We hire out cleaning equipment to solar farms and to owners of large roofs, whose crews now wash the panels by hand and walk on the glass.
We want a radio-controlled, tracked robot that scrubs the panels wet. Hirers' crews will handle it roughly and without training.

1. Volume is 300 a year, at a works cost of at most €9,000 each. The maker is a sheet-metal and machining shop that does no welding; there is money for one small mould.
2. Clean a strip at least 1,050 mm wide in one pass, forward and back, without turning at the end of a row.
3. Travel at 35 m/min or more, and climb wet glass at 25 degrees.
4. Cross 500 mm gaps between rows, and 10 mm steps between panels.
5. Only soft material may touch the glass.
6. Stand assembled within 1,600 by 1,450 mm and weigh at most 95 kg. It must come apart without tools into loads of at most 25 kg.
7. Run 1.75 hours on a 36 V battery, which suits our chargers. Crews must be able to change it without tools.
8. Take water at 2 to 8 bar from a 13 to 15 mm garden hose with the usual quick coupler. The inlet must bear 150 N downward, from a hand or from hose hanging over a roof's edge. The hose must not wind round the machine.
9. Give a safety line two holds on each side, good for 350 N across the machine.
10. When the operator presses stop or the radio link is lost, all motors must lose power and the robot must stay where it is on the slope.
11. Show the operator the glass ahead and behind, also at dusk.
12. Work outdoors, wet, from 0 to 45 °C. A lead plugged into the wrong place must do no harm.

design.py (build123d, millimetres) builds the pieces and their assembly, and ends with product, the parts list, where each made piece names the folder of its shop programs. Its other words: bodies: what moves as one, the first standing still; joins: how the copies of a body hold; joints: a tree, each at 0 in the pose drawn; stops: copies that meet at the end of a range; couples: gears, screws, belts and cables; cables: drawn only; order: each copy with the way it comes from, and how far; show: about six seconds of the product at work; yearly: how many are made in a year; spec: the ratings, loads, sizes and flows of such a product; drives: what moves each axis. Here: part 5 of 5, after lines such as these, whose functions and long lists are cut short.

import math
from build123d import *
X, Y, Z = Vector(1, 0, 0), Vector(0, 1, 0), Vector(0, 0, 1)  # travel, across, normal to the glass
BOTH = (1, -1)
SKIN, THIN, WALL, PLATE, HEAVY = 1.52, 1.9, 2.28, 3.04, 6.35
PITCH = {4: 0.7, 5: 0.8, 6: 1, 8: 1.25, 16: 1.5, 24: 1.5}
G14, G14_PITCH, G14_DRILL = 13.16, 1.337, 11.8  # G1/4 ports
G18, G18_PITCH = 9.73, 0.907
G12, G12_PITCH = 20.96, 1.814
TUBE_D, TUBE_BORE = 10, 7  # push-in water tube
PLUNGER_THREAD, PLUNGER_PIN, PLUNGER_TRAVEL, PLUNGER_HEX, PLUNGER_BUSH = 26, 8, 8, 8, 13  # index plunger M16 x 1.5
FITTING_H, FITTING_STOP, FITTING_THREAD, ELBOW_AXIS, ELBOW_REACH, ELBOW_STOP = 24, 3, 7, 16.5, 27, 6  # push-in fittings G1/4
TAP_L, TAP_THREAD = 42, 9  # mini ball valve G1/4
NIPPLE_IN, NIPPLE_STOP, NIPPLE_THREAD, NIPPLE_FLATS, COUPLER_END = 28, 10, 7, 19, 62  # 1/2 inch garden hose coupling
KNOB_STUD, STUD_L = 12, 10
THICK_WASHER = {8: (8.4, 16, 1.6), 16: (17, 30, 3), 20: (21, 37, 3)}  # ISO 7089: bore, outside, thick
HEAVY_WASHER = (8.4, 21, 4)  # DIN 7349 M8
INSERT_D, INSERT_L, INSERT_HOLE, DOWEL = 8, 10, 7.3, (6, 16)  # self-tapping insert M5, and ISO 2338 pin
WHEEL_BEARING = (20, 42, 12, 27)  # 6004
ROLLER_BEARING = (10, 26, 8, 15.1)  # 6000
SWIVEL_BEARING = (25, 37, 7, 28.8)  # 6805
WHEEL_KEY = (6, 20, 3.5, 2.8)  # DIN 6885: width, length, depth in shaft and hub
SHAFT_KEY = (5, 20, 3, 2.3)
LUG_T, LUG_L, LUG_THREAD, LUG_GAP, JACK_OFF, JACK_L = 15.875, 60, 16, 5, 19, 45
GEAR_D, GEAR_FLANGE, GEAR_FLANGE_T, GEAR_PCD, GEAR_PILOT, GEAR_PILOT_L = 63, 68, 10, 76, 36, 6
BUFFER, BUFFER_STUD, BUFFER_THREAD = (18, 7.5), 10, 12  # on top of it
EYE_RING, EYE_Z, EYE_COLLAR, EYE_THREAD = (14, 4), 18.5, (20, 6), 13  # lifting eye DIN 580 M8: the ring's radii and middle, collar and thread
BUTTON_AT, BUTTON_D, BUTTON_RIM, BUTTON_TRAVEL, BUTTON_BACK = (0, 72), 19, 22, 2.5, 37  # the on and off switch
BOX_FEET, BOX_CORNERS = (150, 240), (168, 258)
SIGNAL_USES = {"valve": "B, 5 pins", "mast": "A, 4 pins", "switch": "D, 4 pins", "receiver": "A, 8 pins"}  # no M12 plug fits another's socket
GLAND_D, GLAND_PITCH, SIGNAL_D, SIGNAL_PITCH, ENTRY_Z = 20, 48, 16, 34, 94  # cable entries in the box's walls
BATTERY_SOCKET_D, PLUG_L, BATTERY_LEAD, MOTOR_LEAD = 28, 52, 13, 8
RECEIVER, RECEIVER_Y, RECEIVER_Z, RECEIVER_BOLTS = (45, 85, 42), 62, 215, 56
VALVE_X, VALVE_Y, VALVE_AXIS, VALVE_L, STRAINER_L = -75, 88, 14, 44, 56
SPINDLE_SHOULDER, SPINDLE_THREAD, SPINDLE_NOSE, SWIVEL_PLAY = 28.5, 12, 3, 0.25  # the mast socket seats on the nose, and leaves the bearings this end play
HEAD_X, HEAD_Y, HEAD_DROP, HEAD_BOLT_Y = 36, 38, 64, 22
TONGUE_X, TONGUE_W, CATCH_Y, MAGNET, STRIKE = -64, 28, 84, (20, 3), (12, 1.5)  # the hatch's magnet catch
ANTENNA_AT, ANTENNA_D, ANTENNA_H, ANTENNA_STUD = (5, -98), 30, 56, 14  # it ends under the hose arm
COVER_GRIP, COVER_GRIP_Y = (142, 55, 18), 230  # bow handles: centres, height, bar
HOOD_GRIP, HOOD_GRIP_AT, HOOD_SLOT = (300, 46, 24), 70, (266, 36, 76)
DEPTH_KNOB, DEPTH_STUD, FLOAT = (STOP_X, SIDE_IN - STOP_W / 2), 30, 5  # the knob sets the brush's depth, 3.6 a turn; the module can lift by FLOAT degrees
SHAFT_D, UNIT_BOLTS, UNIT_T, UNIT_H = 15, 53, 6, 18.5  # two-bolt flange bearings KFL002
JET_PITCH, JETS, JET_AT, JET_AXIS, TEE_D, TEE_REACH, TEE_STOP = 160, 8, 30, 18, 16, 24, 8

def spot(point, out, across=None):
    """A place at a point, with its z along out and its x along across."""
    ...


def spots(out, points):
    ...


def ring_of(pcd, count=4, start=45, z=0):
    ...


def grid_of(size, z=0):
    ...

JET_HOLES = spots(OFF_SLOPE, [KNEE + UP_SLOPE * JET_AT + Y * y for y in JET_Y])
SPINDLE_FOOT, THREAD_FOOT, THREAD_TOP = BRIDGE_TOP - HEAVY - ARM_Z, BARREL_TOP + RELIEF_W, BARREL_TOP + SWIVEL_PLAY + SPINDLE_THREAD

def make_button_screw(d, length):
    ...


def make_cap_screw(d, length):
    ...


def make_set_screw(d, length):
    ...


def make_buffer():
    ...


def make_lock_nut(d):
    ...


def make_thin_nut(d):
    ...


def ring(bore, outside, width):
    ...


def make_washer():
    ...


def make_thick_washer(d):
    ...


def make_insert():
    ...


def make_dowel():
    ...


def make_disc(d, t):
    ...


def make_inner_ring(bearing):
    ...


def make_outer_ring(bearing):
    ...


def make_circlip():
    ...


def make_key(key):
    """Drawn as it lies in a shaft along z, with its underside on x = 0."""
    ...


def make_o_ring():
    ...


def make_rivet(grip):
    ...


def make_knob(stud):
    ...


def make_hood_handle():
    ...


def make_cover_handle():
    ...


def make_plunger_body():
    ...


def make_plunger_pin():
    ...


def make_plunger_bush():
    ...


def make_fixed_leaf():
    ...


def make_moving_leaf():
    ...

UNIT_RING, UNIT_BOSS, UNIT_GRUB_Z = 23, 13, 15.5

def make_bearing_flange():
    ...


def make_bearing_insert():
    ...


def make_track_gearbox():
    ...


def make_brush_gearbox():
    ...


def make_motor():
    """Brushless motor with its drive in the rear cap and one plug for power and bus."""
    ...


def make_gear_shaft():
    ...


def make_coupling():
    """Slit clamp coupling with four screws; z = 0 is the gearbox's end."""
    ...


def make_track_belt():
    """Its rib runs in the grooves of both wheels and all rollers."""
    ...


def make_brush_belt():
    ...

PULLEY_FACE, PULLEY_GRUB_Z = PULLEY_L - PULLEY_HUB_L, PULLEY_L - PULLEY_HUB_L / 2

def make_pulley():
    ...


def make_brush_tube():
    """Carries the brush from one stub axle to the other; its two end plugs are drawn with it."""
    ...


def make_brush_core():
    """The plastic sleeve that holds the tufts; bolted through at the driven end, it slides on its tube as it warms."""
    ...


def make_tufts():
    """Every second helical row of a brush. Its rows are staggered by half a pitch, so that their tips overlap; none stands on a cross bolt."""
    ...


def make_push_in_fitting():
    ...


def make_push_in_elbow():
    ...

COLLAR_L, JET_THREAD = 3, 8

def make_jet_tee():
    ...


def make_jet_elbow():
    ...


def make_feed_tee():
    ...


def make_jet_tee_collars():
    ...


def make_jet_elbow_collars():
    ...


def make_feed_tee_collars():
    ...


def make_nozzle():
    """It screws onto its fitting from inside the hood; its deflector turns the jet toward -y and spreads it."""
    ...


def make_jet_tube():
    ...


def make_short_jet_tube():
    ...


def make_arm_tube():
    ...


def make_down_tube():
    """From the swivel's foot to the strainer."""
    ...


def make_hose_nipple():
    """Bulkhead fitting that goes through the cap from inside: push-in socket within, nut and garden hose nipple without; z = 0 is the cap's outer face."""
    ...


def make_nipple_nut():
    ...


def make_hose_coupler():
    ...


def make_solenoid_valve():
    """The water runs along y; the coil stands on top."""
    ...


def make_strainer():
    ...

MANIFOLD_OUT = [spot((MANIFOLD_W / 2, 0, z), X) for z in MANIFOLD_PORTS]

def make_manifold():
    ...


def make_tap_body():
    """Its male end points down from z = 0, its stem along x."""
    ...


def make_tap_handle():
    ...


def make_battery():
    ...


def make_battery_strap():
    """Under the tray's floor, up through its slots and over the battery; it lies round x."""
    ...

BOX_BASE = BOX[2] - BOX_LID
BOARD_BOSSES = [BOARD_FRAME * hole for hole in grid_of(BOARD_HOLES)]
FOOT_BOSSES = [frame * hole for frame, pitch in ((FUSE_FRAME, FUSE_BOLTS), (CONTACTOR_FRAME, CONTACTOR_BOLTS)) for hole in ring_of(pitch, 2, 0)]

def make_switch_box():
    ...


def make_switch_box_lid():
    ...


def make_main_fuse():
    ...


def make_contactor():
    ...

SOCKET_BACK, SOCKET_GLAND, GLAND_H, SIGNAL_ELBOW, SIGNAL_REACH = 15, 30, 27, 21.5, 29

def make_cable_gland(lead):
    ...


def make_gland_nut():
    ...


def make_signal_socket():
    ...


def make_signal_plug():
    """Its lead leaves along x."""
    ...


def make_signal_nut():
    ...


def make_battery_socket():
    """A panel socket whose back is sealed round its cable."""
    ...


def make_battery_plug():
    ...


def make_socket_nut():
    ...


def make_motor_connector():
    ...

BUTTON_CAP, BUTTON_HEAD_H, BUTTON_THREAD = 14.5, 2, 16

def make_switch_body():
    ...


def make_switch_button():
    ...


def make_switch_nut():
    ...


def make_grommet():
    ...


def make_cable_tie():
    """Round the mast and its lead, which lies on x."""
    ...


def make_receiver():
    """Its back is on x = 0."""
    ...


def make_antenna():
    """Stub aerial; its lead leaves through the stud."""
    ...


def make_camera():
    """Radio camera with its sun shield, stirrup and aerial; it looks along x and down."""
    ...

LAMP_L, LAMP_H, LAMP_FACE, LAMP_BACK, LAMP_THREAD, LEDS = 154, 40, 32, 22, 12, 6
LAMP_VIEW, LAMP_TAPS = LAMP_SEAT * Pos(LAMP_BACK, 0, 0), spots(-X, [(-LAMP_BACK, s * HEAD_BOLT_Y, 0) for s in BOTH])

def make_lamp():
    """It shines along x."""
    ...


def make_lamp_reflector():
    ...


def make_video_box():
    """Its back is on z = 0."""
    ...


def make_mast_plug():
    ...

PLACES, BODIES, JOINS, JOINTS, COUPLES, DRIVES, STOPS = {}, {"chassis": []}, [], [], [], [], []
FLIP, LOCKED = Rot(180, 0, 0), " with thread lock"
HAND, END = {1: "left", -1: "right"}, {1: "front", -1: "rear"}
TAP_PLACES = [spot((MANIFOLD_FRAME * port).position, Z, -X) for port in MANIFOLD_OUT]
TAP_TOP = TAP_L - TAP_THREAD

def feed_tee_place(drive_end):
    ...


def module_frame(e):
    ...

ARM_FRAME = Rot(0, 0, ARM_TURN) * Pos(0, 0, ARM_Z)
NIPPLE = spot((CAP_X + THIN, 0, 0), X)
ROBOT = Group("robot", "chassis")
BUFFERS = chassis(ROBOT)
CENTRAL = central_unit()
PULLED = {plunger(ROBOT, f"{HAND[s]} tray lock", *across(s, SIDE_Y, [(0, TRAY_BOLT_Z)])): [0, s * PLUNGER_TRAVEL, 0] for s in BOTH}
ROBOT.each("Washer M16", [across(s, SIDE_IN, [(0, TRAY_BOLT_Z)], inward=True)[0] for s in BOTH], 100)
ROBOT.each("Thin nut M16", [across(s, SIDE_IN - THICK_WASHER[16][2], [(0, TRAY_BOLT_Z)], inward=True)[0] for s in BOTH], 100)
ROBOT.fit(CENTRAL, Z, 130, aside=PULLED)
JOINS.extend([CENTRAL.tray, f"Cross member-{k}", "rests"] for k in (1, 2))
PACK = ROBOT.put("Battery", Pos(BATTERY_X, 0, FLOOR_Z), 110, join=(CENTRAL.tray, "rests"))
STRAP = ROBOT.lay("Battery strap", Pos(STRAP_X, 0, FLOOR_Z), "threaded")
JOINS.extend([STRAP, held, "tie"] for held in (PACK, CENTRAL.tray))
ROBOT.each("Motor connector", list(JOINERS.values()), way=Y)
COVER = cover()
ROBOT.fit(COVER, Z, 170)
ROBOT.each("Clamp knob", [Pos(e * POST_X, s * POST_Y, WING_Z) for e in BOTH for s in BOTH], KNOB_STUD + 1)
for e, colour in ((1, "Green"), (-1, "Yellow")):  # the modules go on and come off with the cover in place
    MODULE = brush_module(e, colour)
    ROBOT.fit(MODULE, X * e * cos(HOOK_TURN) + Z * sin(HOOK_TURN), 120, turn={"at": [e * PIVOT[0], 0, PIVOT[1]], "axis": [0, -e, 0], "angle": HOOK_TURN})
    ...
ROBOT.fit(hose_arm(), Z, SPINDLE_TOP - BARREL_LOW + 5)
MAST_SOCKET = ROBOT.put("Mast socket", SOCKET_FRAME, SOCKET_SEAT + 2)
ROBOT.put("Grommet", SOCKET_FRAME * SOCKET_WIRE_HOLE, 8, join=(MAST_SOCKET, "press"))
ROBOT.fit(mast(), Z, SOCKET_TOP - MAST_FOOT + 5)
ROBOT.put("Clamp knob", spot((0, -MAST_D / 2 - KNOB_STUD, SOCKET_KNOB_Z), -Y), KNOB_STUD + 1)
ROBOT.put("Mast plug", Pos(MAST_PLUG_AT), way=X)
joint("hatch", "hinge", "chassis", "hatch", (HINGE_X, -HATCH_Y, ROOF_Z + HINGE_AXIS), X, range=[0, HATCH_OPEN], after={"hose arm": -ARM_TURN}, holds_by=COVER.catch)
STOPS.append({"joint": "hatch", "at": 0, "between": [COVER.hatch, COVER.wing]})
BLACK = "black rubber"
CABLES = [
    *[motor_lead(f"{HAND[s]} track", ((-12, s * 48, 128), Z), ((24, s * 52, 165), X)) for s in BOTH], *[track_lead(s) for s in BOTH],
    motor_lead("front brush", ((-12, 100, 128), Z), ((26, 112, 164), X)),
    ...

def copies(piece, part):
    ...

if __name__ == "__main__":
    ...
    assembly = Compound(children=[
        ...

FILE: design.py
        *copies("Button screw M4x10", make_button_screw(4, 10)),  # Button screw M4x10
        *copies("Button screw M5x12", make_button_screw(5, 12)),  # Button screw M5x12
        *copies("Button screw M4x10 with thread lock", make_button_screw(4, 10)),  # Button screw M4x10 with thread lock
        *copies("Thin nut M6", make_thin_nut(6)),  # Thin nut M6
        *copies("Lock nut M6", make_lock_nut(6)),  # Lock nut M6
        *copies("Button screw M6x16", make_button_screw(6, 16)),  # Button screw M6x16
        *copies("Set screw M4x4 with thread lock", make_set_screw(4, 4)),  # Set screw M4x4 with thread lock
        *copies("Button screw M6x25", make_button_screw(6, 25)),  # Button screw M6x25
        *copies("Set screw M5x8 with thread lock", make_set_screw(5, 8)),  # Set screw M5x8 with thread lock
        *copies("Lock nut M4", make_lock_nut(4)),  # Lock nut M4
        *copies("Cap screw M4x50", make_cap_screw(4, 50)),  # Cap screw M4x50
        *copies("Lock nut M5", make_lock_nut(5)),  # Lock nut M5
        *copies("Set screw M6x10 with thread lock", make_set_screw(6, 10)),  # Set screw M6x10 with thread lock
        *copies("Button screw M6x10 with thread lock", make_button_screw(6, 10)),  # Button screw M6x10 with thread lock
        *copies("Button screw M6x16 with thread lock", make_button_screw(6, 16)),  # Button screw M6x16 with thread lock
        *copies("Button screw M4x12", make_button_screw(4, 12)),  # Button screw M4x12
        *copies("Button screw M5x16", make_button_screw(5, 16)),  # Button screw M5x16
        *copies("Washer M16", make_thick_washer(16)),  # Washer M16
        *copies("Washer M20", make_thick_washer(20)),  # Washer M20
        *copies("Threaded insert", make_insert()),  # Threaded insert
        *copies("Dowel", make_dowel()),  # Dowel
        *copies("Jack screw", make_cap_screw(8, JACK_L)),  # Jack screw
        *copies("Washer M8", make_thick_washer(8)),  # Washer M8
        *copies("Heavy washer", ring(*HEAVY_WASHER)),  # Heavy washer
        *copies("Stop buffer", make_buffer()),  # Stop buffer
        *copies("Cap screw M6x25 with thread lock", make_cap_screw(6, 25)),  # Cap screw M6x25 with thread lock
        *copies("Cap screw M6x30 with thread lock", make_cap_screw(6, 30)),  # Cap screw M6x30 with thread lock
        *copies("Button screw M8x25 with thread lock", make_button_screw(8, 25)),  # Button screw M8x25 with thread lock
        *copies("Wheel bearing inner ring", make_inner_ring(WHEEL_BEARING)),  # Wheel bearing inner ring
        *copies("Wheel bearing outer ring", make_outer_ring(WHEEL_BEARING)),  # Wheel bearing outer ring
        *copies("Roller bearing inner ring", make_inner_ring(ROLLER_BEARING)),  # Roller bearing inner ring
        *copies("Roller bearing outer ring", make_outer_ring(ROLLER_BEARING)),  # Roller bearing outer ring
        *copies("Swivel bearing inner ring", make_inner_ring(SWIVEL_BEARING)),  # Swivel bearing inner ring
        *copies("Swivel bearing outer ring", make_outer_ring(SWIVEL_BEARING)),  # Swivel bearing outer ring
        *copies("O-ring", make_o_ring()),  # O-ring
        *copies("Washer", make_washer()),  # Washer
        *copies("Circlip", make_circlip()),  # Circlip
        *copies("Key 6x6x20", make_key(WHEEL_KEY)),  # Key 6x6x20
        *copies("Key 5x5x20", make_key(SHAFT_KEY)),  # Key 5x5x20
        *copies("Rivet", make_rivet(2 * SKIN)),  # Rivet
        *copies("Long rivet", make_rivet(2 * PLATE)),  # Long rivet
        *copies("Clamp knob", make_knob(KNOB_STUD)),  # Clamp knob
        *copies("Depth knob", make_knob(DEPTH_STUD)),  # Depth knob
        *copies("Hood handle", make_hood_handle()),  # Hood handle

        *copies("Cover handle", make_cover_handle()),  # Cover handle
        *copies("Plunger body", make_plunger_body()),  # Plunger body
        *copies("Plunger pin", make_plunger_pin()),  # Plunger pin
        *copies("Plunger bush", make_plunger_bush()),  # Plunger bush
        *copies("Hinge fixed leaf", make_fixed_leaf()),  # Hinge fixed leaf
        *copies("Hinge moving leaf", make_moving_leaf()),  # Hinge moving leaf
        *copies("Flange bearing housing", make_bearing_flange()),  # Flange bearing housing
        *copies("Flange bearing insert", make_bearing_insert()),  # Flange bearing insert
        *copies("Track gearbox", make_track_gearbox()),  # Track gearbox
        *copies("Track motor", make_motor()),  # Track motor
        *copies("Track gearbox shaft", make_gear_shaft()),  # Track gearbox shaft
        *copies("Brush gearbox", make_brush_gearbox()),  # Brush gearbox
        *copies("Brush motor", make_motor()),  # Brush motor
        *copies("Brush gearbox shaft", make_gear_shaft()),  # Brush gearbox shaft
        *copies("Coupling", make_coupling()),  # Coupling
        *copies("Track belt", make_track_belt()),  # Track belt
        *copies("Brush belt", make_brush_belt()),  # Brush belt
        *copies("Pulley", make_pulley()),  # Pulley
        *copies("Brush core", make_brush_core()),  # Brush core
        *copies("Brush tube", make_brush_tube()),  # Brush tube
        *copies("Black tufts", make_tufts()),  # Black tufts
        *copies("Yellow tufts", make_tufts()),  # Yellow tufts
        *copies("Green tufts", make_tufts()),  # Green tufts
        *copies("Push-in fitting", make_push_in_fitting()),  # Push-in fitting
        *copies("Push-in elbow", make_push_in_elbow()),  # Push-in elbow
        *copies("Jet tee", make_jet_tee()),  # Jet tee
        *copies("Jet tee collars", make_jet_tee_collars()),  # Jet tee collars
        *copies("Jet elbow", make_jet_elbow()),  # Jet elbow
        *copies("Jet elbow collars", make_jet_elbow_collars()),  # Jet elbow collars
        *copies("Feed tee", make_feed_tee()),  # Feed tee
        *copies("Feed tee collars", make_feed_tee_collars()),  # Feed tee collars
        *copies("Nozzle", make_nozzle()),  # Nozzle
        *copies("Jet tube", make_jet_tube()),  # Jet tube
        *copies("Short jet tube", make_short_jet_tube()),  # Short jet tube
        *copies("Arm tube", make_arm_tube()),  # Arm tube
        *copies("Down tube", make_down_tube()),  # Down tube
        *copies("Hose nipple", make_hose_nipple()),  # Hose nipple
        *copies("Hose coupler", make_hose_coupler()),  # Hose coupler
        *copies("Nipple nut", make_nipple_nut()),  # Nipple nut
        *copies("Solenoid valve", make_solenoid_valve()),  # Solenoid valve
        *copies("Strainer", make_strainer()),  # Strainer
        *copies("Manifold", make_manifold()),  # Manifold
        *copies("Ball valve body", make_tap_body()),  # Ball valve body
        *copies("Ball valve handle", make_tap_handle()),  # Ball valve handle
        *copies("Battery", make_battery()),  # Battery
        *copies("Switch box", make_switch_box()),  # Switch box
        *copies("Switch box lid", make_switch_box_lid()),  # Switch box lid
        *copies("Battery strap", make_battery_strap()),  # Battery strap
        *copies("Main fuse", make_main_fuse()),  # Main fuse
        *copies("Contactor", make_contactor()),  # Contactor
        *copies("Battery gland", make_cable_gland(BATTERY_LEAD)),  # Battery gland
        *copies("Motor gland", make_cable_gland(MOTOR_LEAD)),  # Motor gland
        *copies("Gland nut", make_gland_nut()),  # Gland nut
        *copies("Valve M12 socket", make_signal_socket()),  # Valve M12 socket
        *copies("Valve M12 plug", make_signal_plug()),  # Valve M12 plug
        *copies("Mast M12 socket", make_signal_socket()),  # Mast M12 socket
        *copies("Mast M12 plug", make_signal_plug()),  # Mast M12 plug
        *copies("Switch M12 socket", make_signal_socket()),  # Switch M12 socket
        *copies("Switch M12 plug", make_signal_plug()),  # Switch M12 plug
        *copies("Receiver M12 socket", make_signal_socket()),  # Receiver M12 socket
        *copies("Receiver M12 plug", make_signal_plug()),  # Receiver M12 plug
        *copies("Signal nut", make_signal_nut()),  # Signal nut
        *copies("Motor connector", make_motor_connector()),  # Motor connector
        *copies("Socket nut", make_socket_nut()),  # Socket nut
        *copies("Battery socket", make_battery_socket()),  # Battery socket
        *copies("Battery plug", make_battery_plug()),  # Battery plug
        *copies("Switch body", make_switch_body()),  # Switch body
        *copies("Switch button", make_switch_button()),  # Switch button
        *copies("Switch nut", make_switch_nut()),  # Switch nut
        *copies("Hatch magnet", make_disc(*MAGNET)),  # Hatch magnet
        *copies("Hatch strike", make_disc(*STRIKE)),  # Hatch strike
        *copies("Cable tie", make_cable_tie()),  # Cable tie
        *copies("Grommet", make_grommet()),  # Grommet
        *copies("Receiver", make_receiver()),  # Receiver
        *copies("Antenna", make_antenna()),  # Antenna
        *copies("Camera", make_camera()),  # Camera
        *copies("Lamp", make_lamp()),  # Lamp
        *copies("Lamp reflector", make_lamp_reflector()),  # Lamp reflector
        *copies("Video box", make_video_box()),  # Video box
        *copies("Mast plug", make_mast_plug()),  # Mast plug
    ])


# ---------------------------------------------------------------- Pieces

SHEET, BAR, STEEL, TURNING, ACETAL = "aluminium 5052-H32", "aluminium 6061-T6", "stainless steel 304", "stainless steel 303", "acetal (POM)"
DARK, GREY, YELLOW, WHITE, BRIGHT = "#20262b paint", "#45484b paint", "#f7c21a paint", "#f2f2ee plastic", "stainless steel"


def made(material, finish, *names, **words):
    return {name: {"folder": name.lower().replace(" ", "_"), "material": material, "finish": finish, **words} for name in names}


def bought(text, material, finish, grams, *threads, **words):
    return {"bought": text, "material": material, "finish": finish, "grams": grams, **({"threads": [t for lot in threads for t in lot]} if threads else {}), **words}


def thread(d, places, start, end, male=False, pitch=None):
    """Threads along the z of the places."""
    return [{"male": male, "d": d, "pitch": pitch or PITCH[d], "from": [round(v, 3) for v in (place * Pos(0, 0, start)).position],
             "to": [round(v, 3) for v in (place * Pos(0, 0, end)).position]} for place in places]


def stud(d, length, pitch=None):
    return thread(d, [Pos()], 0, -length, True, pitch)


def port(places, depth):
    return thread(G14, places, 0, -depth, pitch=G14_PITCH)


def gearmotor(use, text, grams):
    return {f"{use} gearbox": bought(text, "steel", "#6d6f72 paint", grams[0], thread(6, ring_of(GEAR_PCD), 0, -GEAR_FLANGE_T)),
            f"{use} motor": bought(text, "steel", "#1c1d20 paint", grams[1]), f"{use} gearbox shaft": bought(text, "steel", "bright steel", 70)}


def jet_fitting_entries(name, text, grams, *threads):
    return {name: bought(text, "PBT", "black plastic", grams, *threads), f"{name} collars": bought(text, "POM", "#1d48c8 plastic", 0.5)}


STANDARD = {"Button screw": "ISO7380", "Cap screw": "ISO4762", "Set screw": "ISO4026", "Lock nut": "ISO10511", "Thin nut": "ISO4035", "Clinch nut": "CLINCH"}
BRUSH_TEXT, PLUNGER_TEXT = "helical roller brush 160 x 1200, polyamide tufts in a PP core on an aluminium tube 44.45 x 2.1", "index plunger M16x1.5, pin 8, travel 8, with rest position"
TAP_TEXT, UNIT_TEXT = "mini ball valve for water G1/4, male to female, blue T handle, 15 bar", "stainless two-bolt flange bearing unit KFL002, shaft 15, sealed"
HINGE_TEXT, BOX_TEXT = "surface hinge 40 x 38, black, 2 screws a leaf", "polycarbonate enclosure 280 x 190 x 100, IP66, clear lid with gasket"
SWITCH_TEXT, LAMP_TEXT = "panel push button 19 mm, latching, flush, 5 A", "work light bar 12 V 9 W with six LEDs, IP67"
TUBE_TEXT = "polyurethane water tube 10 x 7, 10 bar"
BATTERY_TEXT = "circular battery connector M28, 2 pins, keyed, 60 V 80 A, IP67, panel socket with cable seal, and cable plug"
LINE_LOAD = 350  # N: a safety line that holds the robot on 25 degrees, pulling across the track
EYE_HOOK = [round(v, 1) for v in (PLACES["Lashing eye"][0] * Pos(0, 0, EYE_Z + EYE_RING[0])).position]  # in its ring
ARM_LOAD = 150  # N: a hand that bears down on the arm's end, or the hose hanging over a roof's edge; estimated
INLET = [round(v, 1) for v in (ARM_FRAME * NIPPLE * Pos(0, 0, 25)).position]
FLOWS = [{"of": "water", "bar": 8, "in": INLET, "out": [round(v, 1) for v in (place * Pos(0, 0, TAP_TOP)).position], "open": {f"{END[e]} water valve": 0}, "shut": {f"{END[e]} water valve": 90}, "bore": 5}
         for e, place in zip(BOTH[::-1], TAP_PLACES)]
FLOWS += [{"of": "water", "bar": 8, "in": [round(v, 1) for v in (module_frame(e) * feed_tee_place(-e) * Pos(0, 0, TEE_STOP - 2)).position],
           "out": [round(v, 1) for v in (module_frame(e) * JET_HOLES[0] * Pos(0, 0, -WALL - 11)).position], "bore": 1} for e in BOTH]
STUDS = thread(5, spots(X, [(0, s * HEAD_BOLT_Y, 0) for s in BOTH]), 0, -STUD_L, True)

PIECES = {
    **made(SHEET, "aluminium", "Side member left", "Side member right", "Cross member", "Motor guard", "Web doubler", "Post plate", "Drive plate", "Flap strip", "Front cleat", "Rear cleat"),
    **made(SHEET, GREY, "Tray", "Battery cradle", "Bridge"),
    **made(SHEET, "#8d8a84 metal", "Roller carrier", "Back wall"),
    **made(SHEET, DARK, "Hood", "Cover wing left", "Cover wing right"),
    **made(SHEET, YELLOW, "Cover roof", "Hatch"),
    **made(STEEL, BRIGHT, "End plate left", "End plate right", "Mount left", "Mount right", "Motor bracket left", "Motor bracket right",
           "Case lid", "Arm plate", "Arm cap", "Head bracket", "Lamp hanger", "Mast", "Axle tube"),
    **made(TURNING, BRIGHT, "Hook pin", "Tray peg", "Depth foot", "End cap", "Drive shaft", "Idler axle", "Roller axle", "Countershaft", "Short axle", "Long axle"),
    **made(TURNING, BRIGHT, "Swivel spindle", threads=thread(24, [Pos()], THREAD_TOP, THREAD_FOOT, True)),
    **made(BAR, "aluminium", "Cover post", "Tie post", "Carrier spacer", "Roller spacer", "Bearing spacer", "Bearing housing", "Drive hub", "Idler hub", "Axle sleeve", "Tension lug",
           "Axle yoke", "Tie rod", "Stop block", "Swivel barrel", "Hose arm", "Mast cap", "Skirt strip"),
    **made(BAR, "aluminium", "Mast socket", threads=thread(24, [Pos()], 0, SPINDLE_THREAD)),
    **made("aluminium 6061-T4", DARK, "Carrying bar"),
    **made(ACETAL, WHITE, "Track wheel", "Road roller", "Guide plate", "Horn pad", "Belt case"),
    **made("rubber CR", BLACK, "Grip pad"),
    **made("rubber EPDM", BLACK, "Skirt"),
    **made("rubber NR", "#c8621e rubber", "Flap"),
    **made("FR4", "green", "Switch board"),
    **{name: {"bought": name.removesuffix(LOCKED).replace(kind, code), "finish": BRIGHT} for name in PLACES for kind, code in STANDARD.items() if name.startswith(kind)},
    "Thin nut M16": {"bought": "ISO4035 M16x1.5", "finish": BRIGHT},
    "Jack screw": {"bought": f"ISO4762 M8x{JACK_L}", "finish": BRIGHT},
    "Lashing eye": bought("lifting eye bolt DIN 580 M8, forged stainless, rated 140 kg along its shank, with a patch of thread lock", STEEL, BRIGHT, 60, stud(8, EYE_THREAD)),
    "Heavy washer": bought("heavy washer DIN 7349 M8, 21 x 4, A2", STEEL, BRIGHT, 9),
    "Stop buffer": bought("rubber stop buffer 18 x 7.5, 70 Shore A, on a stainless plate with stud M6x10", "rubber CR", BLACK, 7, stud(6, BUFFER_STUD)),
    **{f"{use} bearing {part} ring": bought(f"ball bearing {code}-2RS, {size[0]} x {size[1]} x {size[2]}, stainless, sealed on both sides", "stainless steel 420", BRIGHT, share * grams)
       for use, code, size, grams in (("Wheel", 6004, WHEEL_BEARING, 68), ("Roller", 6000, ROLLER_BEARING, 20), ("Swivel", 6805, SWIVEL_BEARING, 22)) for part, share in (("inner", 0.25), ("outer", 0.75))},
    "O-ring": {"bought": "ORING 25x2"},
    **{f"Washer M{d}": {"bought": f"ISO7089 M{d}", "finish": BRIGHT} for d in THICK_WASHER},
    "Dowel": {"bought": "ISO2338 6x16", "finish": BRIGHT},
    "Threaded insert": bought("self-tapping threaded insert M5, 8 x 10, stainless", TURNING, BRIGHT, 2, thread(INSERT_D, [Pos()], 0, INSERT_L, True, -1), thread(5, [Pos()], 0, INSERT_L)),
    "Hatch magnet": {"bought": "MAGNET 20x3"},
    "Hatch strike": bought("strike disc for a magnet, 12 x 1.5, ferritic stainless", "stainless steel 430", BRIGHT, 1.3),
    "Washer": bought("large washer ISO7093 M5, 15 x 1.2, A2", STEEL, BRIGHT, 1.4),
    "Circlip": bought("bore circlip DIN 472 42 x 1.75, groove 44.5 x 1.85", "stainless spring steel 301", BRIGHT, 5.4, flexible=True),
    "Key 6x6x20": bought("key DIN 6885 A 6 x 6 x 20, stainless", "stainless steel 316", "bright steel", 5.3),
    "Key 5x5x20": bought("key DIN 6885 A 5 x 5 x 20, stainless", "stainless steel 316", "bright steel", 3.7),
    "Rivet": bought("sealed blind rivet 4 x 8, dome head, aluminium", "aluminium", "aluminium", 0.7, set=True),
    "Long rivet": bought("sealed blind rivet 4 x 11, dome head, aluminium", "aluminium", "aluminium", 0.8, set=True),
    "Clamp knob": bought("knurled knob 20, M6x12 stud", "PA6", "black plastic", 9, stud(6, KNOB_STUD)),
    "Depth knob": bought("knurled knob 20, M6x30 stud with a patch of thread lock at its tip", "PA6", "black plastic", 13, stud(6, DEPTH_STUD)),
    "Hood handle": bought("bow handle, 300 centres, bar 24, tapped M8", "aluminium", "#17181a paint", 310, thread(8, grid_of((HOOD_GRIP[0], 0))[::2], 0, 16)),
    "Cover handle": bought("bow handle, 142 centres, bar 18, tapped M6", "PA6", "black plastic", 80, thread(6, grid_of((COVER_GRIP[0], 0))[::2], 0, 12)),
    "Plunger body": bought(PLUNGER_TEXT, STEEL, BRIGHT, 35, stud(16, PLUNGER_THREAD)),
    "Plunger pin": bought(PLUNGER_TEXT, "steel pin with a PA6 knob", "black", 35),
    "Plunger bush": bought("distance bush 22 x 16.2 x 13 for index plungers", STEEL, BRIGHT, 18),
    "Hinge fixed leaf": bought(HINGE_TEXT, "zinc", "black paint", 20), "Hinge moving leaf": bought(HINGE_TEXT, "zinc", "black paint", 15),
    "Flange bearing housing": bought(UNIT_TEXT, STEEL, BRIGHT, 70),
    "Flange bearing insert": bought(UNIT_TEXT, "stainless steel 420", BRIGHT, 25, thread(4, [spot((0, 0, UNIT_GRUB_Z), X)], SHAFT_D / 2, UNIT_RING / 2)),
    **gearmotor("Track", "brushless planetary gear motor 36 V 270 W, 35:1, 87 rpm, 24 N m, with CAN drive, Hall sensors, spring brake 1.5 N m and shaft seal, IP65", (1300, 2000)),
    **gearmotor("Brush", "brushless planetary gear motor 36 V 180 W, 8:1, 375 rpm, 4 N m, with CAN drive, current limit and shaft seal, IP65", (1000, 1700)),
    "Coupling": bought("slit clamp coupling 34 x 50, bores 14 and 15, keyed", "aluminium", "aluminium", 105),
    "Track belt": bought("timing belt T10, 90 wide, endless, 1680 long, 168 teeth, with guide rib K6, polyurethane with steel cords", "TPU", "#dcd8c8 rubber", 740, flexible=True),
    "Brush belt": bought("timing belt round-tooth 5 mm, 15 wide, endless, 525 long, 105 teeth", "rubber", BLACK, 27, flexible=True),
    "Pulley": bought("timing pulley HTD 5M, 30 teeth, 15 mm belt, bore 15, keyway", "aluminium 6061", "aluminium", 92, thread(5, [spot((0, 0, PULLEY_GRUB_Z), Y)], SHAFT_D / 2, 16.5)),
    "Brush core": bought(BRUSH_TEXT, "PP", "black plastic", 990), "Brush tube": bought(BRUSH_TEXT, BAR, "aluminium", 1120),
    **{f"{colour} tufts": bought(BRUSH_TEXT, "PA6 bristles", finish, 420) for colour, finish in (("Black", "black plastic"), ("Yellow", "#e6c619 plastic"), ("Green", "#12855a plastic"))},
    "Push-in fitting": bought("push-in water fitting G1/4, 10 mm tube, nickel-plated brass, 16 bar", "brass", "nickel", 29, stud(G14, FITTING_THREAD, G14_PITCH)),
    "Push-in elbow": bought("push-in water elbow G1/4, 10 mm tube, nickel-plated brass, 16 bar", "brass", "nickel", 32, stud(G14, FITTING_THREAD, G14_PITCH)),
    **jet_fitting_entries("Jet tee", "push-in branch tee G1/8, 10 mm tube, 10 bar", 22, stud(G18, JET_THREAD, G18_PITCH)),
    **jet_fitting_entries("Jet elbow", "push-in elbow G1/8, 10 mm tube, 10 bar", 18, stud(G18, JET_THREAD, G18_PITCH)),
    **jet_fitting_entries("Feed tee", "push-in union tee, 10 mm tube, 10 bar", 16),
    "Nozzle": bought("deflector flat fan nozzle on a G1/8 swivel nut, fan 140 degrees, turned by 50, 0.5 l/min at 3 bar", "brass", "brass", 12, thread(G18, [Pos()], 0, JET_THREAD - 1, pitch=G18_PITCH)),
    **{name: bought(f"{TUBE_TEXT}, {name.lower()}", "TPU", "#d8dde0 plastic", grams, tube=TUBE_D) for name, grams in (("Jet tube", 7), ("Short jet tube", 3), ("Arm tube", 32), ("Down tube", 14))},
    "Hose nipple": bought("bulkhead garden hose nipple G1/2 with flats, push-in socket for 10 mm tube, 10 bar", "brass", "nickel", 85, thread(G12, [Pos()], NIPPLE_THREAD, -THIN, True, G12_PITCH)),
    "Hose coupler": bought("garden hose quick coupler with sprung claws and O-ring, for 13-15 mm hose, 10 bar", "ABS", "#e8551c plastic", 35),
    "Nipple nut": bought("back nut G1/2, brass", "brass", "nickel", 10, thread(G12, [Pos()], 0, 5, pitch=G12_PITCH)),
    "Solenoid valve": bought("solenoid water valve 2/2, G1/4, 12 V 7 W, closed at rest, 10 bar", "brass", "black plastic", 380,
                             port([spot((0, s * VALVE_L / 2, 0), Y * s) for s in BOTH], TAP_THREAD - 1), thread(4, [Pos(0, s * VALVE_L / 4, -VALVE_AXIS) for s in BOTH], 0, 9)),
    "Strainer": bought("Y strainer G1/4, male to female, 0.3 mm mesh, 16 bar", "brass", "brass", 110, stud(G14, FITTING_THREAD, G14_PITCH), port([Pos(0, 0, STRAINER_L)], TAP_THREAD)),
    "Manifold": bought("distributor block G1/4, one male inlet, two outlets, 16 bar", "aluminium", "aluminium", 90, stud(G14, FITTING_THREAD, G14_PITCH), port(MANIFOLD_OUT, TAP_THREAD + 1)),
    "Ball valve body": bought(TAP_TEXT, "brass", "nickel", 62, stud(G14, TAP_THREAD, G14_PITCH), port([Pos(0, 0, TAP_TOP)], TAP_THREAD)),
    "Ball valve handle": bought(TAP_TEXT, "aluminium", "#1d48c8 paint", 7),
    "Battery": bought("lithium-ion battery 36 V 20 Ah, with protection board and thermistor, 60 A, IP65", "ABS", "#1c1d20 plastic", 5600),
    "Switch box": bought(BOX_TEXT, "PC", "#4a4d50 plastic", 580, thread(4, grid_of(BOX_CORNERS, BOX_BASE) + BOARD_BOSSES + FOOT_BOSSES, 0, -10),
                         thread(5, grid_of(BOX_FEET), 0, 12)),
    "Switch box lid": bought(BOX_TEXT, "PC", "clear", 330),
    "Battery strap": bought("hook-and-loop strap 25 x 800 with a turning loop, 400 N", "polyamide webbing", "black fabric", 22, flexible=True),
    "Main fuse": bought("bolt-down fuse MIDI 70 A 58 V in its holder", "PA6", "black plastic", 45),
    "Contactor": bought("sealed DC contactor, 100 A continuous, breaks 100 A at 200 V DC, coil 36 V 5 W, M6 studs", "PA6", "black plastic", 190),
    **{f"{use} gland": bought(f"cable gland M20 x 1.5 with long thread, nylon, IP68, for a cable of {lead}", "PA6", "black plastic", 13, stud(GLAND_D, SOCKET_BACK, 1.5))
       for use, lead in (("Battery", BATTERY_LEAD), ("Motor", MOTOR_LEAD))},
    "Gland nut": bought("back nut M20x1.5, nylon", "PA6", "black plastic", 2, thread(GLAND_D, [Pos()], 0, 6, pitch=1.5)),
    **{f"{use.title()} M12 {part}": bought(f"circular connector M12 {coding}, IP67, panel socket and angled cable plug", material, finish, grams, *threads)
       for use, coding in SIGNAL_USES.items() for part, material, finish, grams, *threads in (("socket", "brass", "nickel", 20, stud(SIGNAL_D, SOCKET_BACK)), ("plug", "PA6", "black plastic", 22))},
    "Signal nut": bought("back nut M16x1.5, brass", "brass", "nickel", 3, thread(SIGNAL_D, [Pos()], 0, 3)),
    "Motor connector": bought("in-line circular connector, 2 + 3 pins, keyed, 60 V 25 A, IP68", "PA6", "#c4c8cc plastic", 55),
    "Battery socket": bought(BATTERY_TEXT, "PA6", "black plastic", 55, stud(BATTERY_SOCKET_D, SOCKET_BACK, 1.5)), "Battery plug": bought(BATTERY_TEXT, "PA6", "#1d6fc8 plastic", 65),
    "Socket nut": bought("back nut M28x1.5, nylon", "PA6", "black plastic", 4, thread(BATTERY_SOCKET_D, [Pos()], 0, 6, pitch=1.5)),
    "Switch body": bought(SWITCH_TEXT, STEEL, BRIGHT, 21.6, stud(BUTTON_D, BUTTON_THREAD, 1)), "Switch button": bought(SWITCH_TEXT, STEEL, BRIGHT, 3.6),
    "Switch nut": bought("panel nut M19x1, brass", "brass", "nickel", 4.2, thread(BUTTON_D, [Pos()], 0, 3, pitch=1)),
    "Cable tie": bought("cable tie 2.5 x 100, nylon, 80 N", "PA6", "black plastic", 0.3, flexible=True),
    "Grommet": bought("split push-in grommet for a 7 hole and 4.5 cable", "rubber EPDM", BLACK, 0.3),
    "Receiver": bought("radio remote control receiver 12 V 2 W, CAN, with stop relay, 200 m, IP66", "PC", "#b9bec2 plastic", 260,
                       thread(5, spots(X, [(0, s * RECEIVER_BOLTS / 2, 0) for s in BOTH]), 0, 11)),
    "Antenna": bought("stub aerial 433 MHz, 56 high, M8 stud, IP67", "ABS", "black plastic", 35, stud(8, ANTENNA_STUD)),
    "Camera": bought("radio camera 12 V 3 W with sun shield, stirrup and aerial, IP68", "aluminium", "#1c2228 paint", 330, STUDS),
    "Lamp": bought(LAMP_TEXT, "aluminium", "#17181a paint", 270, thread(5, LAMP_TAPS, 0, -LAMP_THREAD)), "Lamp reflector": bought(LAMP_TEXT, "PC", "chrome", 20),
    "Video box": bought("video and lamp junction box 12 V, with five cable glands, IP66", "PC", "#b9bec2 plastic", 190, thread(5, [Pos(s * HEAD_BOLT_Y, -20, 0) for s in BOTH], 0, 12)),
    "Mast plug": bought("in-line connector M12, 3 pins, keyed, 4 A, IP67", "PA6", "#1f9a55 plastic", 20),
}

product = {
    "name": "Tracked solar panel cleaning robot",
    "yearly": 300,
    "pieces": PIECES,
    "bodies": BODIES,
    "joins": JOINS,
    "joints": JOINTS,
    "stops": STOPS,
    "couples": COUPLES,
    "drives": DRIVES,  # each brush motor turns its countershaft, and the brush through a 1:1 belt
    "cables": CABLES,
    "order": ROBOT.steps,
    "show": [
        {"light": True, "seconds": 0.5},
        {"move": {"left track": 270, "right track": 270, "front brush": -1080, "rear brush": -1080, "hose arm": -20, "front float": FLOAT}, "seconds": 1.2, "steady": True},
        {"move": {"left track": 540, "right track": 540, "front brush": -2160, "rear brush": -2160, "hose arm": -40, "front float": 0, "rear float": FLOAT}, "seconds": 1.2, "steady": True},
        {"move": {"left track": 900, "right track": 180, "front brush": -3600, "rear brush": -3600, "hose arm": 140, "rear float": 0}, "seconds": 1.7, "steady": True},
        {"move": {"left track": 360, "right track": -360, "front brush": -1800, "rear brush": -1800, "hose arm": 80}, "seconds": 1.8, "steady": True},
    ],
    "spec": {"size": [1450, 1300, None], "grams": 80000, "volts": 36, "run_hours": 1.75, "flows": FLOWS,
             "loads": [{"on": "Hose nipple-1", "newtons": ARM_LOAD, "way": [0, 0, -1]}, {"on": "Lashing eye-1", "newtons": LINE_LOAD, "way": [0, 1, 0], "at": EYE_HOOK}]},
}
